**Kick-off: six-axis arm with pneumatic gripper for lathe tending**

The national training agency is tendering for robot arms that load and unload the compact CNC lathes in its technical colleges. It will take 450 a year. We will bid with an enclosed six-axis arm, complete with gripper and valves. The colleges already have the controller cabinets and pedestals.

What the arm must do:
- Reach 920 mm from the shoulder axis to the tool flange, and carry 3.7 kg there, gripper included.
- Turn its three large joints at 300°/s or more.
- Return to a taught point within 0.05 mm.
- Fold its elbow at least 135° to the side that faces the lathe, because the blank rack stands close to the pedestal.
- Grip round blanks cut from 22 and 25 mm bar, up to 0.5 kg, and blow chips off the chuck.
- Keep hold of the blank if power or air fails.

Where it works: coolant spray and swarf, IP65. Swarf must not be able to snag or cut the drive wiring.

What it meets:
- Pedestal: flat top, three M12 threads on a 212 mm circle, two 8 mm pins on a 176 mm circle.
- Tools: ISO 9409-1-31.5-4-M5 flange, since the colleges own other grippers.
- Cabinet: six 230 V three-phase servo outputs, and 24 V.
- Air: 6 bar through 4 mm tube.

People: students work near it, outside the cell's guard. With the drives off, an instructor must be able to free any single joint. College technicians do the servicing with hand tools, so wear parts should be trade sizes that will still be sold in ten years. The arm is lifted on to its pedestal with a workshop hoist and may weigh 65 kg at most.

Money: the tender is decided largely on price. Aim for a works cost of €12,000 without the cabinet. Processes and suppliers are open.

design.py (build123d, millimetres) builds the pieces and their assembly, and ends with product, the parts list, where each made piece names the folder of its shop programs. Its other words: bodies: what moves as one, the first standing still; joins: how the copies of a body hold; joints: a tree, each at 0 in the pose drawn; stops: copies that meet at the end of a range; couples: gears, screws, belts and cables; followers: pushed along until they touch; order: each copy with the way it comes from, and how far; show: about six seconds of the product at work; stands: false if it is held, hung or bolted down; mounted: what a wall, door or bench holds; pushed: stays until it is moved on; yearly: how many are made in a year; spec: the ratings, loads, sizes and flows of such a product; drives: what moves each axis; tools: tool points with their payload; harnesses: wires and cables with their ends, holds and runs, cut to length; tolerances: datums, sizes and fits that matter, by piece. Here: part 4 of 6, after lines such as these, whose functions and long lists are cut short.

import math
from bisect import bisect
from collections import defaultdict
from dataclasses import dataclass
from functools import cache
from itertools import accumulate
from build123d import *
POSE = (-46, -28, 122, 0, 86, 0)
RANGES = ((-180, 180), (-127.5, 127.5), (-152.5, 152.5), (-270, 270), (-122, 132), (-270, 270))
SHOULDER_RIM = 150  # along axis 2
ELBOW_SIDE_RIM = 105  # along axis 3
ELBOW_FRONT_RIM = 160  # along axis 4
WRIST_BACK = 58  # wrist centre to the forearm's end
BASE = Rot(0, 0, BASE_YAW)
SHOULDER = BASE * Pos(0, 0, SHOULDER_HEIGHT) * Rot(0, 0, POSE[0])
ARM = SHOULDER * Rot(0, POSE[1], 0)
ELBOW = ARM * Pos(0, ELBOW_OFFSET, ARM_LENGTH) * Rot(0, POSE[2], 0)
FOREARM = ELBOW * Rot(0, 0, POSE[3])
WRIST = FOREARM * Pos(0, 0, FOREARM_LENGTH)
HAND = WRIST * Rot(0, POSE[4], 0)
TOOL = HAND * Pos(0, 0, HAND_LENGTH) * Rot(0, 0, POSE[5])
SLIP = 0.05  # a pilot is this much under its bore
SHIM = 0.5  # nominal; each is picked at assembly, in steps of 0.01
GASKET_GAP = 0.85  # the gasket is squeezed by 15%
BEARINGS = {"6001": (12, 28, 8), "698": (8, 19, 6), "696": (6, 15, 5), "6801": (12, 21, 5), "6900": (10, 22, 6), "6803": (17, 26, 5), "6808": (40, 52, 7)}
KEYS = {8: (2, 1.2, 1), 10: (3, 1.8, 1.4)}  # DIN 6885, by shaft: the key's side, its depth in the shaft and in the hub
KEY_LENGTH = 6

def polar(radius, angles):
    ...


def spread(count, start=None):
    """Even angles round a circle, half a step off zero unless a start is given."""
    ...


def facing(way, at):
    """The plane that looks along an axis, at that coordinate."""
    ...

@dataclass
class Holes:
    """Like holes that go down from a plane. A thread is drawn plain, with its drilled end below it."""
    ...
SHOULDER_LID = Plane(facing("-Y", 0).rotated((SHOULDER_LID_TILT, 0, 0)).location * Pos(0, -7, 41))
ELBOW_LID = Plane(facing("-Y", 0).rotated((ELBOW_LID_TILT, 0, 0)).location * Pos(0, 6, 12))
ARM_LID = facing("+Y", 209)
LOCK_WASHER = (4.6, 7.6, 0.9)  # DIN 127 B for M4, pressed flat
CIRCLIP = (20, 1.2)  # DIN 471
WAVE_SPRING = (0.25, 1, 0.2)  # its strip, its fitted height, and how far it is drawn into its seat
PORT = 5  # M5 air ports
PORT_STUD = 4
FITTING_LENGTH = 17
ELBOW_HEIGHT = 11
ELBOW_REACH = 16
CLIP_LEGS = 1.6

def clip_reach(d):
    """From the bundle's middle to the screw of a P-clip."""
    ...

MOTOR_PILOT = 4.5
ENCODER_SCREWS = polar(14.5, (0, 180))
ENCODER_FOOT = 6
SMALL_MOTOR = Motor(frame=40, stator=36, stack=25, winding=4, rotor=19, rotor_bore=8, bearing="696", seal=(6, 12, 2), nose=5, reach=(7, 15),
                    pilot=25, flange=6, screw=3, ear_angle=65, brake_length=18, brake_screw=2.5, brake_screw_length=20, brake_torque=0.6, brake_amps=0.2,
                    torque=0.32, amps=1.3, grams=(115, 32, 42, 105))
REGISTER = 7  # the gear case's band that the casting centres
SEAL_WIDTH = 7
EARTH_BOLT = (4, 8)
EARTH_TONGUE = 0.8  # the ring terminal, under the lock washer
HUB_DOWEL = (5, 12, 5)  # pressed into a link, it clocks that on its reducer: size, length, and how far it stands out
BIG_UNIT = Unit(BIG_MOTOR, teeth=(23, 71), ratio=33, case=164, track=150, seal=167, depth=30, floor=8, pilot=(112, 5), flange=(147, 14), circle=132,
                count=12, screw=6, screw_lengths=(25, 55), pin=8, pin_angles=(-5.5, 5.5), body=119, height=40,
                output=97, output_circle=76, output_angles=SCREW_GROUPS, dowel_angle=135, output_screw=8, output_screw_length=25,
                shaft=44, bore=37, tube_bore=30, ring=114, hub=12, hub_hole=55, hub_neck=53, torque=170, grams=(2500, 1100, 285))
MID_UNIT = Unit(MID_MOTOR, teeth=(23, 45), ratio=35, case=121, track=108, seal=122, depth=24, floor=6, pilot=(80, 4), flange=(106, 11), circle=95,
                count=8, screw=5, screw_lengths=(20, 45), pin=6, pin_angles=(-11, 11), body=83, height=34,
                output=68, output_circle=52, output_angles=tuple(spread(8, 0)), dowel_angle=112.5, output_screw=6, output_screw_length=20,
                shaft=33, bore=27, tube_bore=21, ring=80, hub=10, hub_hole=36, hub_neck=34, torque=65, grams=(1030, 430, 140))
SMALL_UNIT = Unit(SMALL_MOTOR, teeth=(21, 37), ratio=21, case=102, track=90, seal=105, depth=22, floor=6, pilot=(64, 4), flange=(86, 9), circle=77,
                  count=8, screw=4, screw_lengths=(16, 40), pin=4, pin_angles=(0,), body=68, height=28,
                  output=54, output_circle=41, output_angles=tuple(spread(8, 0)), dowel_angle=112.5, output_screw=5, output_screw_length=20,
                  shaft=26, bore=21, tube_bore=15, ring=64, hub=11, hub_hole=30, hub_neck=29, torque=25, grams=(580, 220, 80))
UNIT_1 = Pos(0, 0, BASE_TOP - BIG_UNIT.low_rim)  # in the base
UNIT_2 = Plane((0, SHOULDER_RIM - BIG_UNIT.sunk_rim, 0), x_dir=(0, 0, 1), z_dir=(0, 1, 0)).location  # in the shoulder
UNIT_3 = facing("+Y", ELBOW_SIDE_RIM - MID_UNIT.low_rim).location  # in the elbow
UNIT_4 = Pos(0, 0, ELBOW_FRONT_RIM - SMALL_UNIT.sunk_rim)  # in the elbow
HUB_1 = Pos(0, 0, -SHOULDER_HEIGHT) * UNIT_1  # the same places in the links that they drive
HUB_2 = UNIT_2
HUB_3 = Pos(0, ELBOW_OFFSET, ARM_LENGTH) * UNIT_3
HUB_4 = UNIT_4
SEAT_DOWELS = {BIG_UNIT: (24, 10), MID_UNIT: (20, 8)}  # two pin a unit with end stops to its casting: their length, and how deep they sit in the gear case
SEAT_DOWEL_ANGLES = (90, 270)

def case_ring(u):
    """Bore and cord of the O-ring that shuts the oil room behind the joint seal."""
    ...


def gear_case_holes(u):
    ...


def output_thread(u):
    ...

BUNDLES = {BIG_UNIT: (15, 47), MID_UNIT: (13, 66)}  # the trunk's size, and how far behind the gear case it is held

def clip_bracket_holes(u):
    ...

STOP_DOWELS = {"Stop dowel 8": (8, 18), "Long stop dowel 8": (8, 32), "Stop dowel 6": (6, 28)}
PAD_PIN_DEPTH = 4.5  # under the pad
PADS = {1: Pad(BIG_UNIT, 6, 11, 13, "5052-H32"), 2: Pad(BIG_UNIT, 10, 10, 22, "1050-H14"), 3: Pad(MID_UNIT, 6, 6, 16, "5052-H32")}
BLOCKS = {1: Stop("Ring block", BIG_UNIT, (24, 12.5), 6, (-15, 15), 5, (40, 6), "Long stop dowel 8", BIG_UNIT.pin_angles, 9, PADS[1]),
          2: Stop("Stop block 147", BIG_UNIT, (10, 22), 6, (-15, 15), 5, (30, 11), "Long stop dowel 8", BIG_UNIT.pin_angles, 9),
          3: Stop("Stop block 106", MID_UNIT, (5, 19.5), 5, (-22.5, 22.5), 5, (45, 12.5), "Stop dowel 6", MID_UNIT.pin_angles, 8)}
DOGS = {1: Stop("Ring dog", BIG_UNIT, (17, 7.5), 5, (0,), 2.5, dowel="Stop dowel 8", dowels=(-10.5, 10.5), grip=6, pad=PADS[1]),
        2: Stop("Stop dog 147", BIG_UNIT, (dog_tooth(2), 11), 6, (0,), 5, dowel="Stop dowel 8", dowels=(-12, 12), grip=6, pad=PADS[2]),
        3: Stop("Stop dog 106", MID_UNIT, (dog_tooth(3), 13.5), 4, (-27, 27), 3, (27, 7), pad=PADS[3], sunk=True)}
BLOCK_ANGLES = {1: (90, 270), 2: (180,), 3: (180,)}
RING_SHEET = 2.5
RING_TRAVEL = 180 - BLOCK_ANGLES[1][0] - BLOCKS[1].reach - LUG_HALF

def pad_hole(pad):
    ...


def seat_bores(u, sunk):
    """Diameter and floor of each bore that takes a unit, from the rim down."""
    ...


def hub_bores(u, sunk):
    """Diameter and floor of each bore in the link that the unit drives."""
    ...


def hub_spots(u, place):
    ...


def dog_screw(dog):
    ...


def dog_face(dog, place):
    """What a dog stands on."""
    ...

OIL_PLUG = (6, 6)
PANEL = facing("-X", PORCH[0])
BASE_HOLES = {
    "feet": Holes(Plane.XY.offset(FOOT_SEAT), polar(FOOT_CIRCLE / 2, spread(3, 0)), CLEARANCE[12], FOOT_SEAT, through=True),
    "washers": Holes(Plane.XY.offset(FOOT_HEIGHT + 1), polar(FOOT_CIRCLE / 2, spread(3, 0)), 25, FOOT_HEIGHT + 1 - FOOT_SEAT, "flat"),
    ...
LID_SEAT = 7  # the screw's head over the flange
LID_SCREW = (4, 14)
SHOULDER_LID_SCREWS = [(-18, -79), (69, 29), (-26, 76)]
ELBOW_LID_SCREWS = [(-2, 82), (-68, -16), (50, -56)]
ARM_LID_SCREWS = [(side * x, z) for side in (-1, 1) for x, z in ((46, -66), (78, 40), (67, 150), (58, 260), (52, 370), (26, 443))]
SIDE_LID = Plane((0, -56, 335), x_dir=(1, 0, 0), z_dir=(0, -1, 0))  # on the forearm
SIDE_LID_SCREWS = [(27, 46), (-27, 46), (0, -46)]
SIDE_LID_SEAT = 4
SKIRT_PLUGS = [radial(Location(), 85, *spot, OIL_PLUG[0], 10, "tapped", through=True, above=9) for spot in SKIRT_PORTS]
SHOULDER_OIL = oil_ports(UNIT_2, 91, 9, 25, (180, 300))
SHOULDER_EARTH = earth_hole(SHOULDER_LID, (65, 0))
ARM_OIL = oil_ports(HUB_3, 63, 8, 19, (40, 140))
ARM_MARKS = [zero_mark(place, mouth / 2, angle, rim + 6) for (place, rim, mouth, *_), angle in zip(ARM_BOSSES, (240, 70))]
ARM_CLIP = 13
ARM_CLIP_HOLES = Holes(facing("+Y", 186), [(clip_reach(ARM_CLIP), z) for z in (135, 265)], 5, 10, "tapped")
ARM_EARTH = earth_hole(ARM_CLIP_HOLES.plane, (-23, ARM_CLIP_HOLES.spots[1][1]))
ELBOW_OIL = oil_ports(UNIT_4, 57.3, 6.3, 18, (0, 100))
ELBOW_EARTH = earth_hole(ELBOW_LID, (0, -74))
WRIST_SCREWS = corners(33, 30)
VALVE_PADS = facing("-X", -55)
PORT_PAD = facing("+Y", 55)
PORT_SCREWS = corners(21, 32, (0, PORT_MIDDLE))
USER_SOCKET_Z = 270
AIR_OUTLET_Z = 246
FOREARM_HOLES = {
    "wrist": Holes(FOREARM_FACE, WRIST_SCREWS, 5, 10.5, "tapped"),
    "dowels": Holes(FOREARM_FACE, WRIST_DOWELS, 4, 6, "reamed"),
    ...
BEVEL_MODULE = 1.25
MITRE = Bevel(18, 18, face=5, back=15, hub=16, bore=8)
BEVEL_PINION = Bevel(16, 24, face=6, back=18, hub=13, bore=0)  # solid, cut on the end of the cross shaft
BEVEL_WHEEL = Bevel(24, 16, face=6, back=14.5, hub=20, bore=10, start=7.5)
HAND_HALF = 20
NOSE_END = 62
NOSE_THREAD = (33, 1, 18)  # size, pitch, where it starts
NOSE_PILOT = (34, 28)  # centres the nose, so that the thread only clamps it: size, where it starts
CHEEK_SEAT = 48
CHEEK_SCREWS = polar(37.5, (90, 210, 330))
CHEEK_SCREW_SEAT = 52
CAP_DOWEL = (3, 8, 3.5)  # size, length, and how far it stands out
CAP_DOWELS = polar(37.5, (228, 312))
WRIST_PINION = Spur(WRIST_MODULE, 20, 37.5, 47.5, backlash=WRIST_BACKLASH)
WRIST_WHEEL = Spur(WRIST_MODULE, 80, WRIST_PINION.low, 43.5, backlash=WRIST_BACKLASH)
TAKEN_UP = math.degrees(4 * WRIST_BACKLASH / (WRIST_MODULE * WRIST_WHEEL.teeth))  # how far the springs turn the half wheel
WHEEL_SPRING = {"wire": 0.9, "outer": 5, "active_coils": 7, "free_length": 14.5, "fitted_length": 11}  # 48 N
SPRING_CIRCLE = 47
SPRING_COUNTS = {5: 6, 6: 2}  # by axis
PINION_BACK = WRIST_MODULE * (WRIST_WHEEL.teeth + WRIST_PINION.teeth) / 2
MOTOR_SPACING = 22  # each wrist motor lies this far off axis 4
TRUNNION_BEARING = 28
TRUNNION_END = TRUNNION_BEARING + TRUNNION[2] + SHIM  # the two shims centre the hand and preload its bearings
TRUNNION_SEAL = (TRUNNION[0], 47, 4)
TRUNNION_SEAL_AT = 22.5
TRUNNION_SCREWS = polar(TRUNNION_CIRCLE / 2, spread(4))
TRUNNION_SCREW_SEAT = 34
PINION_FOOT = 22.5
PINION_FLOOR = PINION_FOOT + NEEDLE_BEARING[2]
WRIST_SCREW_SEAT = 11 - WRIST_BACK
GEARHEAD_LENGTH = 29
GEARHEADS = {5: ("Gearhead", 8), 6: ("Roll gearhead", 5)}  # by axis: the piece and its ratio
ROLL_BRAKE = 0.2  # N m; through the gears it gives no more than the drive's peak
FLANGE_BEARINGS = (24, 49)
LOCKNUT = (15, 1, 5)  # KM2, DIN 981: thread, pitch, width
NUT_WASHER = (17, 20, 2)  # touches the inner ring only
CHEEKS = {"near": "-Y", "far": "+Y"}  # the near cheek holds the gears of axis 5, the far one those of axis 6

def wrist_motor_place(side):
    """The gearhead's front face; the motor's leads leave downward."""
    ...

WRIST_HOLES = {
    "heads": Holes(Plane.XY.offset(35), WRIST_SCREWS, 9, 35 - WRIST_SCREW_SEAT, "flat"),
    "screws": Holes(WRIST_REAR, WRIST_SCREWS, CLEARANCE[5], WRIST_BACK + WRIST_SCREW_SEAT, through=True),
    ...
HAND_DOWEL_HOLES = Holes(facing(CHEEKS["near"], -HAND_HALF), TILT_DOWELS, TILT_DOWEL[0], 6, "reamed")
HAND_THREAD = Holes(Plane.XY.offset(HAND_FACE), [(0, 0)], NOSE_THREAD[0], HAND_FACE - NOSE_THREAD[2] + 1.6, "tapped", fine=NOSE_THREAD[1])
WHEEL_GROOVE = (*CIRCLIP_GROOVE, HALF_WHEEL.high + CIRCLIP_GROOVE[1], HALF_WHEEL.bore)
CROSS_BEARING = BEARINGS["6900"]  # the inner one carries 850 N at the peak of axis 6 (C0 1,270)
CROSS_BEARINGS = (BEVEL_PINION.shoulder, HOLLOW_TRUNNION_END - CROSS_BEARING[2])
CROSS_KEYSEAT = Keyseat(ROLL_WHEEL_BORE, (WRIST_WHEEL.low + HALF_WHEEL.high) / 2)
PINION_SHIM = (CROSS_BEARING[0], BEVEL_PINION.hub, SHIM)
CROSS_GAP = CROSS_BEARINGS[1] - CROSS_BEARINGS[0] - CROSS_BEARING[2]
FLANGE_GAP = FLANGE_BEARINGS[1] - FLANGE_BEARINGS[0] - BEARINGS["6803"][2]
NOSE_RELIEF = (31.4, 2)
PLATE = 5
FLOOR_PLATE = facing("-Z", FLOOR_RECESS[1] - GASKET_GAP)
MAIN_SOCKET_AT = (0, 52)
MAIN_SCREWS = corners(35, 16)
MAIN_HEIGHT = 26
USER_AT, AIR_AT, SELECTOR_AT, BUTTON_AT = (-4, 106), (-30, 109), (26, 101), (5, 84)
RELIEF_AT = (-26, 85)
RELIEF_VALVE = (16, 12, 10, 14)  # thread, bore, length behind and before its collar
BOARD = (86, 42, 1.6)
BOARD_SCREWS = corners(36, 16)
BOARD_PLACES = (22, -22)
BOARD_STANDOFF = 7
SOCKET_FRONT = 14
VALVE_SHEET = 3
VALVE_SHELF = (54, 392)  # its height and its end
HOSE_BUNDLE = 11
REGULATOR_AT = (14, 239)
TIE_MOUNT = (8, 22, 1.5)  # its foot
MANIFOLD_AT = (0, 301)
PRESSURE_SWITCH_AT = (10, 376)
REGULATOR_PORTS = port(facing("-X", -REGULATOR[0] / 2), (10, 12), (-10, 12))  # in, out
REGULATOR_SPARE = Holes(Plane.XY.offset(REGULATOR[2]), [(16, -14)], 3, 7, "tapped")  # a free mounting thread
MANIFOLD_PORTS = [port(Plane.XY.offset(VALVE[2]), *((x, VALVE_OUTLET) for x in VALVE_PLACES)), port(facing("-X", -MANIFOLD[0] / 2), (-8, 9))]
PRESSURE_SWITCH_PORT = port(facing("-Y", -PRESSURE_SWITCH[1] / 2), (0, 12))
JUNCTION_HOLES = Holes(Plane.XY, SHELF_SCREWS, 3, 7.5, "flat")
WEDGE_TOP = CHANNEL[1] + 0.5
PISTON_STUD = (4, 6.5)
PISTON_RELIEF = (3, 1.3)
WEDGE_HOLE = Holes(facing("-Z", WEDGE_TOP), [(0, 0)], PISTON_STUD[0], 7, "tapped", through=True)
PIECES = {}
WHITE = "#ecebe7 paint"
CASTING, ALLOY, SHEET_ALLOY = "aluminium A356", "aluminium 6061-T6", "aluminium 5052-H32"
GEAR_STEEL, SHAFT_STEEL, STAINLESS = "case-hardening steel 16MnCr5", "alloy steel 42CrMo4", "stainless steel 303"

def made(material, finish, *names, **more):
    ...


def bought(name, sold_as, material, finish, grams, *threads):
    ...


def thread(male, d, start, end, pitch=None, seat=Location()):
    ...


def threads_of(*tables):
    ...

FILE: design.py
def bought_brake(size, m, torque):
    sold_as = f"spring-applied brake {torque} N m, 24 V, {m.stator} x {m.brake_length}"
    bought(f"Brake {size}", sold_as, "steel", "zinc steel", round(0.94 * m.grams[3]), *threads_of(Holes(facing("-Z", m.brake_end), ENCODER_SCREWS, 2.5, 5.5)))
    bought(f"Brake disc {size}", sold_as, "steel with friction lining", "dark grey steel", round(0.06 * m.grams[3]))


def point(frame, *local):
    return [round(v, 4) for v in (frame * Pos(*local)).position]


def way(frame, *local):
    return [round(v, 6) for v in ((frame * Pos(*local)).position - frame.position).normalized()]


made(CASTING, WHITE, "Base", "Shoulder", "Shoulder cover", "Upper arm", "Arm cover", "Elbow", "Elbow cover", "Forearm", "Forearm cover")
made("rubber NBR", "#8d8d8a rubber", "Floor gasket", "Connector gasket", "Shoulder gasket", "Arm gasket", "Elbow gasket", "Forearm gasket", "Port gasket",
     "Gripper gasket")
for axis, pad in PADS.items():
    made(f"aluminium {pad.alloy}", "aluminium", f"Stop pad {axis}")
made(SHEET_ALLOY, "anodised aluminium", "Floor plate", "Port plate", "Valve bracket")
made(SHEET_ALLOY, "dark grey paint", "Connector plate")
made(ALLOY, "anodised aluminium", "Wrist housing", "Tool adapter")
made(ALLOY, "#8a8c8d anodised aluminium", "Wrist cap")
made(ALLOY, "#7d725c anodised aluminium", "Carrier plate", "Gripper body", "Gripper lid")
made(ALLOY, "anodised aluminium", "Tilting housing", threads=threads_of(HAND_THREAD))
made(ALLOY, "anodised aluminium", "Wrist nose", threads=[thread(True, NOSE_THREAD[0], NOSE_THREAD[2], NOSE_PILOT[1] - NOSE_RELIEF[1], NOSE_THREAD[1])])
made(STAINLESS, "stainless steel", "Flange shaft")
made(STAINLESS, "stainless steel", "Piston", threads=[thread(True, PISTON_STUD[0], WEDGE_TOP + PISTON_STUD[1], WEDGE_TOP + PISTON_RELIEF[1])])
made(GEAR_STEEL, "steel", "Tilt wheel", "Roll wheel", "Half wheel", "Pinion shaft")
made(SHAFT_STEEL, "steel", "Hollow trunnion", "Cross spacer")
made(SHAFT_STEEL, "blackened steel", "Jaw", "Finger")
made(SHAFT_STEEL, "blackened steel", "Wedge", threads=threads_of(WEDGE_HOLE))
made("FR4", "green", "Encoder board", "Brake board")
for u in (BIG_UNIT, MID_UNIT, SMALL_UNIT):
    m, size = u.motor, u.flange[0]
    made("cast iron", "blackened steel", f"Gear case {size}")
    made(STAINLESS, "stainless steel", f"Cable tube {size}")
    made(ALLOY, "aluminium", f"End shield {m.frame}")
    made(ALLOY, "black anodised aluminium", f"Motor housing {m.frame}")
    made(SHAFT_STEEL, "steel", f"Motor shaft {m.frame}")
    made(GEAR_STEEL, "steel", f"Input wheel {size}", f"Input pinion {size}")
    kit = f"frameless servo motor {m.stator} x {m.stack}, {m.torque} N m, 230 V {m.amps} A, with thermistor"
    bought(f"Stator {m.frame}", kit, "laminated silicon steel", "steel", m.grams[0])
    bought(f"Windings {m.frame}", kit, "copper, potted", "copper", m.grams[1])
    bought(f"Rotor {m.frame}", kit, "steel ring with neodymium magnets", "nickel", m.grams[2])
    bought_brake(m.frame, m, m.brake_torque)
    bought(f"Wave spring {m.frame}", f"wave spring washer for bearing {m.bearing}, 2 high when free", "spring steel", "blackened steel", m.frame / 250)
    PIECES[f"Wave spring {m.frame}"]["flexible"] = True
    PIECES[f"Case ring {size}"] = {"bought": "ORING {}x{}".format(*case_ring(u))}
    reducer = f"cycloidal reducer, hollow unit {size} with output bearings, {u.ratio} to 1, {u.torque} N m, bore {u.bore}"
    bought(f"Reducer housing {size}", reducer, "alloy steel", "grey steel", u.grams[0])
    bought(f"Reducer output {size}", reducer, "bearing steel", "bright steel", u.grams[1],
           *threads_of(Holes(Plane.XY.offset(u.height), u.output_spots, u.output_screw, output_thread(u))))
    bought(f"Reducer input {size}", reducer, "alloy steel", "bright steel", u.grams[2])
    bought(f"Joint seal {size}", f"rotary shaft seal {u.track} x {u.seal} x {SEAL_WIDTH}, FKM", "rubber FKM", "#8d8d8a rubber", u.track // 6)
    bought(f"Tube seal {size}", f"rotary shaft seal {u.tube} x {u.hub_hole} x {SEAL_WIDTH}, FKM", "rubber FKM", "black rubber", u.hub_hole ** 2 // 170)
    bought(f"Motor seal {m.frame}", "rotary shaft seal {} x {} x {}, narrow, FKM".format(*m.seal), "rubber FKM", "black rubber", m.seal[0] / 10)
bought_brake("40 light", SMALL_MOTOR, ROLL_BRAKE)
made(SHAFT_STEEL, "blackened steel", "Stop ring", *(stop.name for stop in (*BLOCKS.values(), *DOGS.values())))
made(SHAFT_STEEL, "bright steel", *(f"Wear sleeve {u.flange[0]}" for u in (BIG_UNIT, SMALL_UNIT)))
for name, (d, length) in STOP_DOWELS.items():
    bought(name, f"hardened locating pin {d} x {length}, with one press-fit end ground to r6", "hardened steel", "bright steel", round(d * d * length / 162, 1))
for u, (length, _) in SEAT_DOWELS.items():
    bought(f"Seat dowel {u.pin}", f"hardened, ground dowel pin ISO 8734 {u.pin} m6 x {length}", "hardened steel", "bright steel", round(u.pin ** 2 * length / 162, 1))
made("stainless steel 304", "stainless steel", *(f"Clip bracket {u.flange[0]}" for u in BUNDLES))
made(SHAFT_STEEL, "steel", "Flange spacer")
made("spring steel", "steel", "Wheel spring")
made(ALLOY, "anodised aluminium", "Cheek plate")
made(ALLOY, "#7d725c anodised aluminium", "Tool head")
bought("Pad pin", "slotted spring pin ISO 8752 2 x 10, heavy duty, 2.82 kN", "spring steel", "blackened steel", 0.15)
PIECES["Pad pin"]["flexible"] = True
bought("Wheel circlip", "shaft circlip DIN 471 20 x 1.2, groove 19 x 1.3", "spring steel", "blackened steel", 1.3)
bought("Lock washer", "spring lock washer M4, DIN 127 B, 4.1 x 7.6 x 0.9", "zinc steel", "zinc steel", 0.19)
for number, (bore, outside, width) in BEARINGS.items():
    for ring in ("inner", "outer"):
        PIECES[f"Bearing {number} {ring}"] = {"bought": f"BEARING {number}"}
bought("Bearing 6808 inner", "thin section bearing 40 x 52 x 7, radial, 3.4 kN", "bearing steel", "bright steel", 12)
bought("Bearing 6808 outer", "thin section bearing 40 x 52 x 7, radial, 3.4 kN", "bearing steel", "bright steel", 22)
bought("Encoder", "absolute multi-turn encoder 35, 19 bit, RS-485, thermistor input, 5 V", "aluminium and glass-epoxy board", "black plastic", 22)
bought("Encoder disc", "absolute multi-turn encoder 35, 19 bit, RS-485, thermistor input, 5 V", "steel", "steel", 5)
for name, ratio in GEARHEADS.values():
    for part, grams in (("", 260), (" output", 16), (" input", 7)):
        bought(name + part, f"precision planetary gearbox 40, {ratio} to 1, 5 N m, 3 arcmin", "steel", "steel", grams)
BEVELS = {MITRE: ("Mitre gear", 11), BEVEL_PINION: ("Bevel pinion", 29), BEVEL_WHEEL: ("Bevel wheel", 19)}
for gear, (name, grams) in BEVELS.items():
    fixing = f"bore {gear.bore} with keyway" if gear.bore else f"on its own {CROSS_BEARING[0]} mm shank"
    bought(name, f"bevel gear of a lapped {gear.teeth} to {gear.mate} pair, module {BEVEL_MODULE}, {gear.teeth} teeth, {fixing}, case-hardened",
           "hardened steel", "blackened steel", grams)
for d, (side, *_) in KEYS.items():
    bought(f"Key {side}", f"parallel key DIN 6885 A {side} x {side} x {KEY_LENGTH}", "steel", "bright steel", round(side * side / 23, 1))
    bought(f"Gear shim {d}", f"shim ring {d} x {d + 6} x {SHIM}, graded in steps of 0.01", "steel", "bright steel", d / 20)
bought("Trunnion shim", f"shim ring 40 x 43 x {SHIM}, graded in steps of 0.01", "steel", "bright steel", 0.7)
bought("Pinion shim", "shim ring {} x {} x {}, graded in steps of 0.01".format(*PINION_SHIM), "steel", "bright steel", 0.2)
bought("Nut washer", "hardened spacer washer {} x {} x {}".format(*NUT_WASHER), "steel", "bright steel", 1.3)
bought("Needle bearing", "drawn cup needle bearing HK0606, 6 x 10 x 6", "bearing steel", "bright steel", 1.5)
bought("Thrust washer", "thrust washer 6 x 10 x 1", "phosphor bronze", "bronze", 0.4)
bought("Trunnion seal", "rotary shaft seal {} x {} x {}, FKM".format(*TRUNNION_SEAL), "rubber FKM", "black rubber", 3)
bought("Flange seal", "rotary shaft seal 20 x 30 x 7, FKM", "rubber FKM", "black rubber", 4)
bought("Locknut", "slotted locknut KM2, M15 x 1", "steel", "blackened steel", 10, thread(False, LOCKNUT[0], 0, -LOCKNUT[2], LOCKNUT[1]))
for d, finish in ((ARM_CLIP, "zinc steel"), (HOSE_BUNDLE, "black paint")):
    bought(f"Harness clip {d}", f"dip-coated harness loop clamp {d}, M5", "zinc steel", finish, d - 5)
STANDOFFS = {"Board standoff": (3, 5.5, BOARD_STANDOFF, PLATE), "Tie post": (5, 8, 20, 8)}
for name, (d, across, length, stud) in STANDOFFS.items():
    bought(name, f"hexagon standoff M{d} x {length}, male and female", "steel", "zinc steel", round(across ** 2 * length / 150),
           thread(True, d, 0, -stud), thread(False, d, length, length - 2 * d))
bought("Main socket", "heavy-duty panel socket, size 6B, 24 crimp contacts and earth, 250 V 10 A", "aluminium", "dark grey paint", 190)
bought("Main plug", "heavy-duty hood plug, size 6B, of the controller's cable", "aluminium", "black paint", 200)
bought("User socket", "M12 receptacle with tall hexagon shell, 8 ways, M16 x 1.5, 30 V 2 A", "brass", "nickel", 18,
       thread(True, 16, 0, -9, 1.5), thread(False, 12, SOCKET_FRONT, SOCKET_FRONT - 8, 1))
bought("User plug", "moulded M12 cordset plug, 8 ways, straight, 30 V 2 A", "brass", "nickel", 22, thread(True, 12, 0, -7, 1))
bought("Angled plug", "moulded M12 cordset plug, 8 ways, angled, 30 V 2 A", "brass", "black plastic", 22, thread(True, 12, 0, -7, 1))
bought("Bulkhead fitting", "push-in bulkhead fitting M12 x 1, 4 mm tube, 10 bar", "brass", "nickel", 14, thread(True, 12, 0, -12, 1))
bought("Relief valve", "enclosure pressure relief valve M16 x 1.5, bore 12, opens at 0.05 bar, IP67", "brass", "nickel", 24, thread(True, 16, 0, -RELIEF_VALVE[2], 1.5))
PANEL_NUTS = {16: (19, 1.5), 12: (14, 1), 10: (14, 0.75)}
for d, (across, pitch) in PANEL_NUTS.items():
    bought(f"Panel nut M{d}", f"panel nut M{d} x {pitch}", "brass", "nickel", round((0.87 * across ** 2 - 0.79 * d ** 2) / 40, 1), thread(False, d, 0, -3, pitch))
bought("Brake selector", "rotary switch, 7 positions, 1 pole, M10 bush, solder lugs, 24 V 2 A", "PBT", "black plastic", 14, thread(True, 10, 8, 0, 0.75))
bought("Selector knob", "pointer knob 18, push-on, 6 mm shaft", "ABS", "black plastic", 3)
bought("Release button", "short-body momentary button M12 x 1, solder lugs, 24 V 2 A", "stainless steel", "stainless steel", 8, thread(True, 12, 0, -12, 1))
bought("Straight fitting", "push-in pneumatic fitting M5, 4 mm tube, straight, 10 bar", "brass", "nickel", 4, thread(True, PORT, 0, -PORT_STUD))
bought("Elbow fitting", "miniature push-in swivel elbow M5, 4 mm tube, 10 bar", "brass", "#2f6fd0 plastic", 5, thread(True, PORT, 0, -PORT_STUD))
bought("Throttle", "one-way flow control elbow M5, 4 mm push-in tube, meter-out, 10 bar", "brass", "#2f6fd0 plastic", 7, thread(True, PORT, 0, -PORT_STUD))
bought("Test nipple", "self-sealing pressure test nipple M5, 10 bar", "brass", "brass", 9, thread(True, PORT, 0, -PORT_STUD))
bought("Nozzle", "blow-off nozzle M5, 48 long", "stainless steel", "blackened steel", 12, thread(True, PORT, 0, -5))
bought("Port plug", "hexagon blanking plug M5 with sealing ring, 10 bar", "brass", "brass", 2, thread(True, PORT, 0, -PORT_STUD))
bought("Regulator", "miniature pressure regulator M5, 1 to 8 bar", "aluminium", "#8b8168 paint", 110, *threads_of(REGULATOR_PORTS, REGULATOR_SPARE))
bought("Regulator knob", "miniature pressure regulator M5, 1 to 8 bar", "acetal (POM)", "#c9c2bd plastic", 6)
bought("Valve manifold", "manifold with four 3/2 solenoid valves, the first normally open, the last two on one pin, check valve cartridge in the supply way to the first two, M5, 24 V DC 1 W", "aluminium", "#3a3634 plastic", 260,
       *threads_of(*MANIFOLD_PORTS))
bought("Pressure switch", "digital pressure switch M5, 0 to 10 bar, 24 V, moulded lead", "PBT", "white plastic", 30, *threads_of(PRESSURE_SWITCH_PORT))
bought("Tie mount", "screw-on cable tie mount, M3", "PA6", "white plastic", 1)
bought("Hose clamp", f"split hose clamp block, bore {HOSE_BUNDLE}", "PP", "black plastic", 5)
bought("Junction box", "sensor and valve junction box, 24 V, moulded leads", "PBT", "#7a6a3a plastic", 55, *threads_of(JUNCTION_HOLES))
bought("Sensor splitter", "sensor splitter box, two ways, 24 V", "PBT", "#4d2b28 plastic", 40)
bought("Line coupling", "terminal box with two glands, four ways, 24 V", "PBT", "black plastic", 10)
bought("Piston switch", "magnetic cylinder switch, round 4 mm, 24 V", "PBT", "black plastic", 0.5)
bought("Piston magnet", "ring magnet 22 x 10 x 2, ferrite Y30, magnetised axially", "ferrite", "dark grey paint", 3)  # each switch lets go within the stroke
PIECES["Piston seal"] = {"bought": "ORING 24x2"}
PIECES["Rod seal"] = {"bought": "ORING 6x1"}
PIECES["Wrist dowel"] = {"bought": "ISO2338 4x10"}
PIECES["Tilt dowel"] = {"bought": "ISO2338 3x10"}
PIECES["Cap dowel"] = {"bought": "ISO2338 3x8"}
PIECES["Hub dowel"] = {"bought": "ISO2338 5x12"}
PIECES["Carrier dowel"] = {"bought": "ISO2338 4x10"}
PIECES["Finger dowel"] = {"bought": "ISO2338 3x6"}
PIECES["Tool dowel"] = {"bought": "ISO2338 5x12"}


def screw(d, length, standard="ISO4762"):
    name = f"{ {'ISO4762': 'Cap', 'ISO7380': 'Button', 'ISO4026': 'Set'}[standard]} screw M{d}x{length}"
    PIECES[name] = {"bought": f"{standard} M{d}x{length}", "finish": "blackened steel" if standard == "ISO4026" else "zinc steel" if d > 5 else "stainless steel"}
    return name


# ---------------------------------------------------------------- putting it together
# Every thread without a locking nut takes a sealing thread locker. The metal faces round oil and round the wrist (motor and reducer flanges, seats, hubs,
# wear sleeves, trunnions, caps, wrist to forearm) take flange sealant, and the sockets have their own washers. None of these, nor the oil, is listed
PLACES, BODIES = defaultdict(list), defaultdict(list, base=[])
JOINS, JOINTS, COUPLES, ORDER = [], [], [], []
MOTORS = {}  # by axis: its kind, its frame and the copies that the wires end on
EARTHS = {}  # by link: the screw in its casting that holds nothing but one earth wire
BRACKETS = {}  # by link: the unit and the bracket that the trunk is tied to
FLIP = Rot(180, 0, 0)
LINKS = ("base", "shoulder", "upper arm", "elbow", "forearm", "hand", "tool")

def place(piece, body, frame):
    PLACES[piece].append(frame)
    BODIES[body].append(copy := f"{piece}-{len(PLACES[piece])}")
    return copy


def frame_of(copy):
    piece, number = copy.rsplit("-", 1)
    return PLACES[piece][int(number) - 1]


def put(steps, copies, frame, *moves):
    """One step; its moves, in the frame, lead from the place outward. A number is a move along z."""
    moves = [(frame * Pos(*((0, 0, m) if isinstance(m, (int, float)) else m))).position - frame.position for m in moves]
    route = {"path": [list(m) for m in moves]} if len(moves) > 1 else {"from": list(moves[0].normalized()), "travel": moves[0].length}
    steps.append({"put": list(copies), **route})


def fit(steps, piece, body, frame, *moves, **joins):
    """Places one copy and puts it in; a word such as press= names what it is joined to."""
    copy = place(piece, body, frame)
    put(steps, [copy], frame, *moves)
    JOINS.extend([copy, other, kind] for kind, other in joins.items())
    return copy


def fasten(steps, piece, body, seats, *moves):
    copies = [place(piece, body, seat) for seat in seats]
    put(steps, copies, seats[0], *(moves or [80]))
    return copies


def bring(steps, name, own, frame, *moves):
    """Puts in a group that was built aside."""
    steps.append({"group": name, "steps": own})
    put(steps, ["@" + name], frame, *moves)


def seats(frame, spots, z=0):
    return [frame * Pos(x, y, z) for x, y in spots]


def hinge(name, on, frame, **more):
    JOINTS.append({"name": name, "type": "hinge", "on": on, "moves": name, "at": point(frame, 0, 0, 0), "axis": way(frame, 0, 0, 1), **more})
    return name


def couple(follows, drive, ratio, *between, **more):
    COUPLES.append({"follows": follows, "drive": drive, "ratio": ratio, "between": list(between), **more})


def bearing(steps, number, fixed, turning, frame, travel):
    outer, inner = place(f"Bearing {number} outer", fixed, frame), place(f"Bearing {number} inner", turning, frame)
    put(steps, [outer, inner], frame, travel)
    return outer, inner


def keyed(steps, keyseat, body, frame, shaft):
    fit(steps, f"Key {KEYS[keyseat.shaft][0]}", body, frame * keyseat.floor.location, 20, press=shaft)


def bevel_gear(steps, gear, body, frame, shaft):
    """Shim, key and gear, on a shaft whose keyseat lies on the frame's +x."""
    fit(steps, f"Gear shim {gear.bore}", body, frame * Pos(0, 0, gear.back), -30)
    keyed(steps, gear.keyseat(), body, frame, shaft)
    return fit(steps, BEVELS[gear][0], body, frame, -30, press=shaft)


def press(*pairs):
    JOINS.extend([*pair, "press"] for pair in pairs)


AXES = (SHOULDER, ARM * facing("+Y", SHOULDER_RIM).location, ELBOW * facing("+Y", ELBOW_SIDE_RIM).location, FOREARM * Pos(0, 0, ELBOW_FRONT_RIM),
        WRIST * facing("+Y", 0).location, TOOL)
# The ranges are the bare arm's. With this tool and valve group on it, the cell's program keeps axis 5 between -87 and 117 degrees
for k, frame in enumerate(AXES):
    hinge(f"axis {k + 1}", LINKS[k], frame, moves=LINKS[k + 1], range=[end - POSE[k] for end in RANGES[k]])


def build_motor(axis, m, body, frame, gear, gear_frame):
    """A servo motor from its parts; gives its steps and its gear. The front bearing is bonded in, and the rear one slides against a wave spring.
    No press loads a bearing: the brake's hub goes on with the shaft's nose on an anvil, the gear with its bare tail on it, and the encoder last."""
    steps, spindle, turning = [], [], hinge(f"motor {axis}", body, frame)
    width = BEARINGS[m.bearing][2]
    housing = fit(steps, f"Motor housing {m.frame}", body, frame, 20)
    stator, windings = (place(f"{part} {m.frame}", body, frame) for part in ("Stator", "Windings"))
    put(steps, [stator, windings], frame, -100)
    shaft = fit(spindle, f"Motor shaft {m.frame}", turning, frame, 20)
    rotor = fit(spindle, f"Rotor {m.frame}", turning, frame, 110, glue=shaft)
    front = bearing(spindle, m.bearing, body, turning, frame * Pos(0, 0, m.front_wall), 40)
    rear = bearing(spindle, m.bearing, body, turning, frame * Pos(0, 0, m.shield - width), -60)
    bring(steps, f"rotor {axis}", spindle, frame, -120)
    fit(steps, f"Wave spring {m.frame}", body, frame * Pos(0, 0, m.shield - width - WAVE_SPRING[1]), -60)
    fit(steps, f"End shield {m.frame}", body, frame, -60, press=housing)
    fit(steps, f"Motor seal {m.frame}", body, frame * Pos(0, 0, MOTOR_PILOT - m.seal[2]), 30, press=housing)
    size = f"{m.frame} light" if axis == 6 else m.frame
    brake, disc = place(f"Brake {size}", body, frame), place(f"Brake disc {size}", turning, frame)
    put(steps, [brake, disc], frame, -50)
    fasten(steps, screw(m.brake_screw, m.brake_screw_length), body, [seat * FLIP for seat in seats(frame, m.brake_spots, m.brake_seat)])
    pinion = fit(steps, gear, turning, gear_frame, 20, press=shaft)
    tail = frame * Pos(0, 0, m.brake_end)
    encoder, wheel = place("Encoder", body, tail), place("Encoder disc", turning, tail)
    put(steps, [encoder, wheel], frame, -20)
    fasten(steps, screw(2.5, 10), body, [seat * FLIP for seat in seats(tail, ENCODER_SCREWS, -ENCODER_FOOT)])
    JOINS.extend([[stator, housing, "glue"], [wheel, shaft, "glue"], [front[0], housing, "glue"]])
    press((front[1], shaft), (rear[1], shaft), (disc, shaft))
    MOTORS[axis] = {"kind": m, "frame": frame, "body": body, "stator": stator, "rotor": rotor, "windings": windings, "brake": brake, "encoder": encoder}
    return steps, pinion


def fit_pad(steps, axis, body, frame, base):
    """A pad, and the spring pin that holds it on what it lies on."""
    pin = fit(steps, "Pad pin", body, frame * Pos(*pad_hole(PADS[axis]).spots[0], -PAD_PIN_DEPTH), 20, press=base)
    fit(steps, f"Stop pad {axis}", body, frame, 20, press=pin)


def build_stop(steps, axis, stop, body, frame, pads=()):
    """A block or a dog with its dowels, and with the pads on its foot."""
    own = []
    copy = fit(own, stop.name, body, frame, 20)
    for spot in stop.spots(stop.dowels):
        fit(own, stop.dowel, body, frame * Pos(*spot, -stop.dowel_out), -20, press=copy)
    for angle in pads:
        fit_pad(own, axis, body, frame * Pos(0, 0, stop.foot[1]) * Rot(0, 0, angle), copy)
    bring(steps, copy.lower(), own, frame, 80)


def build_dog(steps, axis, body, frame, hub, casting):
    dog = DOGS[axis]
    face = frame * dog_face(dog, hub).location
    build_stop(steps, axis, dog, body, face, dog.pad_angles if dog.sunk else ())
    fasten(steps, screw(*dog_screw(dog)), body, [face * seat for seat in dog.holes["screw holes"].seats()])
    for angle in () if dog.sunk else dog.pad_angles:
        fit_pad(steps, axis, body, face * Rot(0, 0, angle), casting)


def earth_screw(steps, link, frame, hole):
    seat = frame * hole.seats(-EARTH_TONGUE)[0]
    fit(steps, "Lock washer", link, seat, 40)
    EARTHS[link] = fit(steps, screw(*EARTH_BOLT), link, seat * Pos(0, 0, LOCK_WASHER[2]), 40)


def plug_ports(steps, body, frame, ports):
    for holes in ports:
        fasten(steps, screw(*OIL_PLUG, "ISO4026"), body, [frame * seat for seat in holes.seats()], 20)


def build_unit(steps, axis, u, body, frame, driven, hub):
    """Builds the unit of an axis aside and screws it to its casting."""
    size, m, own, geared = u.flange[0], u.motor, [], []
    mount, fast, holes = frame * Pos(u.offset, 0, -u.depth), hinge(f"input {axis}", body, frame), gear_case_holes(u)
    case = fit(own, f"Gear case {size}", body, frame, 20)
    fit(own, f"Cable tube {size}", body, frame, 40, press=case)
    fit(own, f"Case ring {size}", body, frame * Pos(0, 0, REGISTER / 2 - u.depth), -20)
    if u in SEAT_DOWELS:
        length, grip = SEAT_DOWELS[u]
        for seat in seats(frame, polar(u.circle / 2, SEAT_DOWEL_ANGLES), grip - length - u.depth):
            fit(own, f"Seat dowel {u.pin}", body, seat, -20, press=case)
    motor, pinion = build_motor(axis, m, body, mount, f"Input pinion {size}", mount)
    bring(own, f"motor {axis}", motor, mount, -40)
    ears = [seat * FLIP for seat in seats(mount, m.ears, -m.flange)]
    fasten(own, screw(m.screw, 4 * m.screw), body, ears, 150)
    parts = [place(f"Reducer {part} {size}", on, at) for part, on, at in (("housing", body, frame), ("output", driven, hub), ("input", fast, frame))]
    put(geared, parts, frame, 20)
    wheel = fit(geared, f"Input wheel {size}", fast, frame, -20, press=parts[2])
    bring(own, f"reducer {axis}", geared, frame, 80)
    flange = seats(frame, u.spots, u.flange[1])
    fasten(own, screw(u.screw, u.screw_lengths[0]), body, [flange[0], flange[-1]])
    fasten(own, screw(5, 5, "ISO4026"), body, [frame * seat for seat in holes["oil"].seats()])  # for the leak test on the bench
    if u in BUNDLES:
        BRACKETS[body] = u, fit(own, f"Clip bracket {size}", body, frame, -140)
        fasten(own, screw(4, 10), body, [frame * seat for seat in clip_bracket_holes(u).seats()], 120)
    bring(steps, f"unit {axis}", own, frame, 230)
    raised = [angle + side for angle in BLOCK_ANGLES.get(axis, ()) for side in BLOCKS[axis].screws]
    for angle in BLOCK_ANGLES.get(axis, ()):
        stop, foot = BLOCKS[axis], frame * Pos(0, 0, u.flange[1]) * Rot(0, 0, angle)
        build_stop(steps, axis, stop, body, foot, [stop.pad_angles[angle < 180]] if stop.pad else ())  # on the side of the ring's lug
        fasten(steps, screw(u.screw, u.screw_lengths[1] + stop.seat), body, [foot * seat for seat in stop.holes["screw holes"].seats()], 110)
    fasten(steps, screw(u.screw, u.screw_lengths[1]), body, [seat for seat, angle in zip(flange, spread(u.count)) if angle not in raised][1:-1], 110)
    couple(fast, f"axis {axis}", u.ratio if body == LINKS[axis] else -u.ratio, parts[2], parts[1], unit=True)
    couple(f"motor {axis}", fast, -u.teeth[1] / u.teeth[0], pinion, wheel)


def hub_seats(u, link, hub):
    return seats(link * hub, hub_spots(u, hub), u.height + u.hub)


def sunk_seal(steps, u, body, frame, casting):
    fit(steps, f"Joint seal {u.flange[0]}", body, frame * Pos(0, 0, seat_bores(u, True)[0][1] + SEAL_WIDTH) * FLIP, -20, press=casting)


def skirt_seal(steps, u, body, frame, casting):
    fit(steps, f"Joint seal {u.flange[0]}", body, frame * Pos(0, 0, hub_bores(u, False)[0][1] - SEAL_WIDTH), -20, press=casting)


def fit_hub(steps, u, body, frame, casting):
    """The dowel, and the seal that keeps the gear oil round the cable tube out of the link. Its back lies on a shoulder, which holds it as the tube enters."""
    fit(steps, "Hub dowel", body, frame * Pos(*u.dowel_spot, u.height - HUB_DOWEL[2]), -40, press=casting)
    fit(steps, f"Tube seal {u.flange[0]}", body, frame * Pos(0, 0, u.tube_end) * FLIP, 80, press=casting)


def close(name, body, lid, spots, seat=LID_SEAT, length=LID_SCREW[1], cover=None):
    fit(ORDER, f"{name} gasket", body, lid, 90)
    put(ORDER, [place(f"{name} cover", body, cover or lid)], lid, 90)
    fasten(ORDER, screw(LID_SCREW[0], length), body, seats(lid, spots, seat))


def build_arm():
    fit(ORDER, "Base", "base", BASE, 20)
    earth_screw(ORDER, "base", BASE, BASE_HOLES["earth"])
    build_floor()
    build_unit(ORDER, 1, BIG_UNIT, "base", BASE * UNIT_1, "shoulder", SHOULDER * HUB_1)
    own = []
    skirt_seal(own, BIG_UNIT, "shoulder", SHOULDER * HUB_1, fit(own, "Shoulder", "shoulder", SHOULDER, 20))
    fit_hub(own, BIG_UNIT, "shoulder", SHOULDER * HUB_1, "Shoulder-1")
    plug_ports(own, "shoulder", SHOULDER, SKIRT_PLUGS)
    build_dog(own, 1, "shoulder", SHOULDER, HUB_1, "Shoulder-1")
    ring = BASE * UNIT_1 * Pos(0, 0, BIG_UNIT.flange[1] + BLOCKS[1].height) * Rot(0, 0, 180)
    fit(ORDER, "Stop ring", hinge("floating stop", "base", ring * Pos(0, 0, RING_SHEET / 2), range=[-RING_TRAVEL, RING_TRAVEL]), ring, 60)
    bring(ORDER, "shoulder", own, SHOULDER, 90)
    fasten(ORDER, screw(8, 25), "shoulder", hub_seats(BIG_UNIT, SHOULDER, HUB_1), 280)
    build_unit(ORDER, 2, BIG_UNIT, "shoulder", SHOULDER * UNIT_2, "upper arm", ARM * HUB_2)
    sunk_seal(ORDER, BIG_UNIT, "shoulder", SHOULDER * UNIT_2, "Shoulder-1")
    plug_ports(ORDER, "shoulder", SHOULDER, SHOULDER_OIL)
    earth_screw(ORDER, "shoulder", SHOULDER, SHOULDER_EARTH)
    own = []
    skirt_seal(own, MID_UNIT, "upper arm", ARM * HUB_3, fit(own, "Upper arm", "upper arm", ARM, 20))
    fit(own, "Wear sleeve 147", "upper arm", ARM * HUB_2, -30, press="Upper arm-1")
    for axis, hub in ((2, HUB_2), (3, HUB_3)):
        fit_hub(own, DOGS[axis].unit, "upper arm", ARM * hub, "Upper arm-1")
        build_dog(own, axis, "upper arm", ARM, hub, "Upper arm-1")
    plug_ports(own, "upper arm", ARM, ARM_OIL)
    earth_screw(own, "upper arm", ARM, ARM_EARTH)
    bring(ORDER, "upper arm", own, ARM * HUB_2, 40)
    fasten(ORDER, screw(8, 25), "upper arm", hub_seats(BIG_UNIT, ARM, HUB_2), 100)
    own = []
    fit(own, "Elbow", "elbow", ELBOW, 20)
    build_unit(own, 3, MID_UNIT, "elbow", ELBOW * UNIT_3, "upper arm", ARM * HUB_3)
    build_unit(own, 4, SMALL_UNIT, "elbow", ELBOW * UNIT_4, "forearm", FOREARM * HUB_4)
    sunk_seal(own, SMALL_UNIT, "elbow", ELBOW * UNIT_4, "Elbow-1")
    plug_ports(own, "elbow", ELBOW, ELBOW_OIL)
    earth_screw(own, "elbow", ELBOW, ELBOW_EARTH)
    bring(ORDER, "elbow", own, ARM * HUB_3, -80)
    fasten(ORDER, screw(6, 20), "upper arm", hub_seats(MID_UNIT, ARM, HUB_3))
    own = []
    fit_hub(own, SMALL_UNIT, "forearm", FOREARM * HUB_4, fit(own, "Forearm", "forearm", FOREARM, 20))
    fit(own, "Wear sleeve 86", "forearm", FOREARM * HUB_4, -30, press="Forearm-1")
    bring(ORDER, "forearm", own, FOREARM, 30)
    fasten(ORDER, screw(5, 20), "forearm", hub_seats(SMALL_UNIT, FOREARM, HUB_4), 260)
    fit(ORDER, "Tie post", "forearm", FOREARM * FOREARM_HOLES["post"].seats()[0], 110)
    earth_screw(ORDER, "forearm", FOREARM, FOREARM_HOLES["earth"])
    clips = [ARM * seat for seat in ARM_CLIP_HOLES.seats()]  # the trunk goes in here, and these two are shut round it
    fasten(ORDER, f"Harness clip {ARM_CLIP}", "upper arm", [seat * Pos(-clip_reach(ARM_CLIP), 0, 0) for seat in clips])
    CLIP_SCREWS.extend(fasten(ORDER, screw(5, 10, "ISO7380"), "upper arm", [seat * Pos(0, 0, CLIP_LEGS) for seat in clips]))
    own = []
    fit(own, "Port plate", "forearm", PORT_BACK, 20)
    for piece, z, d in (("User socket", USER_SOCKET_Z, 16), ("Bulkhead fitting", AIR_OUTLET_Z, 12)):
        fit(own, piece, "forearm", PORT_FRONT * Pos(0, z), 30)
        fit(own, f"Panel nut M{d}", "forearm", PORT_BACK * Pos(0, z), -30)
    fit(ORDER, "Port gasket", "forearm", FOREARM * PORT_PAD.location, 20)
    bring(ORDER, "port plate", own, PORT_BACK, 40)
    fasten(ORDER, screw(4, 12, "ISO7380"), "forearm", seats(PORT_FRONT, PORT_SCREWS))
    for seat in FOREARM_HOLES["dowels"].seats(5.5):
        fit(ORDER, "Wrist dowel", "forearm", FOREARM * seat, 20, press="Forearm-1")


def split_wheel(steps, axis, wheel, body, frame):
    """The springs, the half wheel and its circlip."""
    start = (SPRING_CIRCLE / 2, -WHEEL_SPRING["fitted_length"] / 2, WRIST_WHEEL.high)
    put(steps, [place("Wheel spring", body, frame * Rot(0, 0, angle) * Pos(*start) * Rot(-90, 0, 0)) for angle in spread(SPRING_COUNTS[axis], 0)], frame, 20)
    fit(steps, "Half wheel", body, frame * Rot(0, 0, -TAKEN_UP), 20)
    fit(steps, "Wheel circlip", body, frame * Pos(0, 0, WHEEL_GROOVE[2] - CIRCLIP[1] - SLIP), 20, snap=wheel)


def build_wrist():
    """Each bearing is pressed on its shaft by its inner ring, and the outer rings slide into their seats, except in the nose, where they are pressed in too."""
    steps = []
    housing = fit(steps, "Wrist housing", "forearm", WRIST, 20)
    hand = fit(steps, "Tilting housing", "hand", HAND, (-100, 0, 7))
    for seat in HAND_DOWEL_HOLES.seats(5.5):
        fit(steps, "Tilt dowel", "hand", HAND * seat, 50, press=hand)
    for axis, cheek, sign in ((5, "near", -1), (6, "far", 1)):
        side, tilted = (frame * facing(CHEEKS[cheek], 0).location for frame in (WRIST, HAND))
        own, centre = [], side * Pos(0, -PINION_BACK)
        fit(steps, "Trunnion seal", "forearm", side * Pos(0, 0, TRUNNION_SEAL_AT), 40, press=housing)
        fit(steps, "Needle bearing", "forearm", centre * Pos(0, 0, PINION_FOOT), 40, press=housing)
        fit(steps, "Thrust washer", "forearm", centre * Pos(0, 0, PINION_FLOOR), 40)
        for seat in seats(side, CAP_DOWELS, CHEEK_SEAT + CAP_DOWEL[2] - CAP_DOWEL[1]):
            fit(steps, "Cap dowel", "forearm", seat, 20, press=housing)
        turning = hinge(f"pinion {axis}", "forearm", centre * Pos(0, 0, WRIST_PINION.low))
        angle = 180 / WRIST_PINION.teeth + SPUR_RATIO * (TAKEN_UP / 2 - sign * POSE[4])
        pinion = fit(own, "Pinion shaft", turning, centre * Rot(0, 0, angle), 20)
        driven = bevel_gear(own, MITRE, turning, centre * Rot(0, 0, angle) * Pos(0, 0, MOTOR_SPACING), pinion)
        bring(steps, f"pinion {axis}", own, side, 40)

        own = []
        trunnion = wheel = fit(own, "Tilt wheel" if axis == 5 else "Hollow trunnion", "hand", tilted, 20)
        fit(own, "Trunnion shim", "hand", tilted * Pos(0, 0, TRUNNION_END - SHIM), -30)
        press((bearing(own, "6808", "forearm", "hand", side * Pos(0, 0, TRUNNION_BEARING), -30)[1], trunnion))
        if axis == 6:
            spindle, cross = [], hinge("cross shaft", "hand", tilted * Pos(0, 0, HAND_HALF))
            bevel_pinion = fit(spindle, "Bevel pinion", cross, tilted, 20)
            fit(spindle, "Pinion shim", cross, tilted * Pos(0, 0, BEVEL_PINION.back), 40)
            press((bearing(spindle, "6900", "hand", cross, tilted * Pos(0, 0, CROSS_BEARINGS[0]), 40)[1], bevel_pinion))
            fit(spindle, "Cross spacer", cross, tilted * Pos(0, 0, CROSS_BEARINGS[1] - CROSS_GAP), 40)
            bring(own, "cross shaft", spindle, tilted, -40)
            press((bearing(own, "6900", "hand", cross, tilted * Pos(0, 0, CROSS_BEARINGS[1]), 20)[1], bevel_pinion))
            keyed(own, CROSS_KEYSEAT, cross, tilted, bevel_pinion)
            wheel = fit(own, "Roll wheel", cross, tilted, 30, press=bevel_pinion)  # with the pinion's face on an anvil
        split_wheel(own, axis, wheel, "hand" if axis == 5 else cross, tilted)
        bring(steps, f"trunnion {axis}", own, tilted, 60)
        fasten(steps, screw(3, 20), "hand", seats(tilted, TRUNNION_SCREWS, TRUNNION_SCREW_SEAT))
        press((bearing(steps, "6801", "forearm", turning, centre * Pos(0, 0, CHEEK_SEAT), 20)[1], pinion))
        plate = fit(steps, "Cheek plate", "forearm", side, 20)
        fasten(steps, screw(2.5, 10), "forearm", seats(side, CHEEK_SCREWS, CHEEK_SCREW_SEAT))
        fit(steps, "Wrist cap", "forearm", side, 20, press=plate)

        front, (gearhead, ratio) = WRIST * wrist_motor_place(sign), GEARHEADS[axis]
        mount, slow = front * Pos(0, 0, -GEARHEAD_LENGTH), hinge(f"gearhead {axis}", "forearm", front)
        apex = front * Rot(0, 0, angle) * Pos(0, 0, WRIST_BACK - PINION_BACK) * FLIP
        own, sun = build_motor(axis, SMALL_MOTOR, "forearm", mount, f"{gearhead} input", front)  # the gearhead comes with its sun loose
        parts = [place(gearhead, "forearm", front), place(f"{gearhead} output", slow, apex)]
        put(own, parts, front, 30)
        driver = bevel_gear(own, MITRE, slow, apex, parts[1])
        bring(steps, f"gear motor {axis}", own, front, -30)
        fasten(steps, screw(3, 40), "forearm", [seat * FLIP for seat in seats(mount, SMALL_MOTOR.ears, -SMALL_MOTOR.flange)], 130)
        # The wrist is a differential: the pinion of axis 6 follows the sum of the cross shaft's turn and the tilt, not the first alone
        couple(turning, "axis 5" if axis == 5 else cross, SPUR_RATIO if axis == 5 else -SPUR_RATIO, pinion, wheel)
        couple(slow, turning, 1, driver, driven)
        couple(f"motor {axis}", slow, ratio, sun, parts[1], unit=True)

    own = []
    nose = fit(own, "Wrist nose", "hand", HAND, 20)
    rings = [bearing(own, "6803", "hand", "tool", HAND * Pos(0, 0, FLANGE_BEARINGS[0]), -20)]
    fit(own, "Flange spacer", "tool", HAND * Pos(0, 0, FLANGE_BEARINGS[1] - FLANGE_GAP), 40)
    rings.append(bearing(own, "6803", "hand", "tool", HAND * Pos(0, 0, FLANGE_BEARINGS[1]), 20))
    fit(own, "Flange seal", "hand", HAND * Pos(0, 0, NOSE_END) * FLIP, -20, press=nose)
    flange = fit(own, "Flange shaft", "tool", HAND, 70)
    for piece in ("Nut washer", "Locknut"):
        fit(own, piece, "tool", HAND * Pos(0, 0, FLANGE_BEARINGS[0] - NUT_WASHER[2]), -30)
    bevel_wheel = bevel_gear(own, BEVEL_WHEEL, "tool", HAND, flange)
    press(*((ring[0], nose) for ring in rings), *((ring[1], flange) for ring in rings))
    bring(steps, "nose", own, HAND, 50)
    couple(cross, "axis 6", -BEVEL_WHEEL.teeth / BEVEL_PINION.teeth, bevel_pinion, bevel_wheel)
    fasten(steps, screw(5, 5, "ISO4026"), "forearm", [WRIST * seat for seat in WRIST_HOLES["oil"].seats(0.5)])
    bring(ORDER, "wrist", steps, WRIST, 130)
    fasten(ORDER, screw(5, 20), "forearm", seats(WRIST, WRIST_SCREWS, WRIST_SCREW_SEAT), 120)


CLIP_SCREWS = []
SPUR_RATIO = WRIST_WHEEL.teeth / WRIST_PINION.teeth
PORT_BACK = FOREARM * PORT_PAD.offset(GASKET_GAP).location
PORT_FRONT = PORT_BACK * Pos(0, 0, PLATE)
FLOOR = BASE * FLOOR_PLATE.location
BOARDS = {name: BASE * Pos(0, y, FLOOR_PLATE.origin.Z + BOARD_STANDOFF) for name, y in zip(("Encoder board", "Brake board"), BOARD_PLACES)}
PANEL_BACK = BASE * PANEL.offset(GASKET_GAP).location
PANEL_FRONT = PANEL_BACK * Pos(0, 0, PLATE)


def build_floor():
    """The boards go in first. Their plugs are reached through the window of the connector plate, which is shut last."""
    own = []
    fit(own, "Floor plate", "base", FLOOR, 20)
    for name, frame in BOARDS.items():
        fasten(own, "Board standoff", "base", seats(frame, BOARD_SCREWS, -BOARD_STANDOFF))
    for (name, frame), side in zip(BOARDS.items(), BOARD_PLACES):
        fit(own, name, "base", frame, 20)  # under the motor it only rests on its standoff, so that it comes out behind the connector plate
        fasten(own, screw(3, 6), "base", seats(frame, [(x, y) for x, y in BOARD_SCREWS if x < 0 or y * side > 0], BOARD[2]))
    fit(ORDER, "Floor gasket", "base", FLOOR * Pos(0, 0, -GASKET_GAP), 20)
    bring(ORDER, "floor plate", own, FLOOR, 40)
    fasten(ORDER, screw(4, 12, "ISO7380"), "base", seats(FLOOR, BASE_HOLES["floor"].spots, PLATE))


def build_covers():
    own = []
    fit(own, "Connector plate", "base", PANEL_BACK, 20)
    socket = PANEL_FRONT * Pos(*MAIN_SOCKET_AT)
    fit(own, "Main socket", "base", socket, 30)
    fasten(own, screw(4, 10), "base", seats(socket, MAIN_SCREWS, 5))
    for piece, spot, d in (("User socket", USER_AT, 16), ("Bulkhead fitting", AIR_AT, 12), ("Release button", BUTTON_AT, 12), ("Relief valve", RELIEF_AT, 16)):
        fit(own, piece, "base", PANEL_FRONT * Pos(*spot), 30)
        fit(own, f"Panel nut M{d}", "base", PANEL_BACK * Pos(*spot), -30)
    selector = fit(own, "Brake selector", "base", PANEL_BACK * Pos(*SELECTOR_AT), -30)
    fit(own, "Panel nut M10", "base", PANEL_FRONT * Pos(*SELECTOR_AT, 3), 30)
    fit(own, "Selector knob", "base", PANEL_BACK * Pos(*SELECTOR_AT, 9), 30, press=selector)
    fit(ORDER, "Connector gasket", "base", BASE * PANEL.location, 20)
    bring(ORDER, "connector plate", own, PANEL_BACK, 40)
    fasten(ORDER, screw(4, 12, "ISO7380"), "base", seats(PANEL_FRONT, BASE_HOLES["panel"].spots))
    close("Shoulder", "shoulder", SHOULDER * SHOULDER_LID.location, SHOULDER_LID_SCREWS)
    close("Arm", "upper arm", ARM * ARM_LID.location, ARM_LID_SCREWS, cover=ARM)
    close("Elbow", "elbow", ELBOW * ELBOW_LID.location, ELBOW_LID_SCREWS)
    close("Forearm", "forearm", FOREARM * SIDE_LID.location, SIDE_LID_SCREWS, SIDE_LID_SEAT, 10)
    fit(ORDER, "Main plug", "base", socket * Pos(0, 0, MAIN_HEIGHT), 30, press="Main socket-1")  # it is plugged in, and a lever latches it
    fit(ORDER, "User plug", "base", PANEL_FRONT * Pos(*USER_AT, SOCKET_FRONT), 30)


VALVES = FOREARM * VALVE_PADS.location
REGULATOR_FRAME, MANIFOLD_FRAME = (VALVES * Pos(*spot, VALVE_SHEET) for spot in (REGULATOR_AT, MANIFOLD_AT))
PRESSURE_SWITCH_FRAME = VALVES * Pos(*PRESSURE_SWITCH_AT, VALVE_SHELF[0])
JUNCTION_FRAME = VALVES * Pos(0, 0, VALVE_SHELF[0] - VALVE_SHEET)
ANGLED_FRAME = PORT_FRONT * Pos(0, USER_SOCKET_Z, SOCKET_FRONT) * Rot(0, 0, 60)
FITTINGS = {}  # by name: the end of the hose that goes into it


def fitting(steps, name, body, seat, turn=None, piece=None):
    """Screws in a straight fitting, or an elbow that is turned so far."""
    frame = seat * Rot(0, 0, turn or 0)
    copy = fit(steps, piece or ("Straight fitting" if turn is None else "Elbow fitting"), body, frame, 30)
    at, out = ((0, 0, FITTING_LENGTH), (0, 0, 1)) if turn is None else ((ELBOW_REACH, 0, ELBOW_HEIGHT), (1, 0, 0))
    FITTINGS[name] = {"on": copy, "by": "fitting", "at": point(frame, *at), "out": way(frame, *out)}


def tie_mount(body, frame):
    fit(ORDER, "Tie mount", body, frame, 50)
    fasten(ORDER, screw(3, 6), body, [frame * Pos(0, 0, TIE_MOUNT[2])])
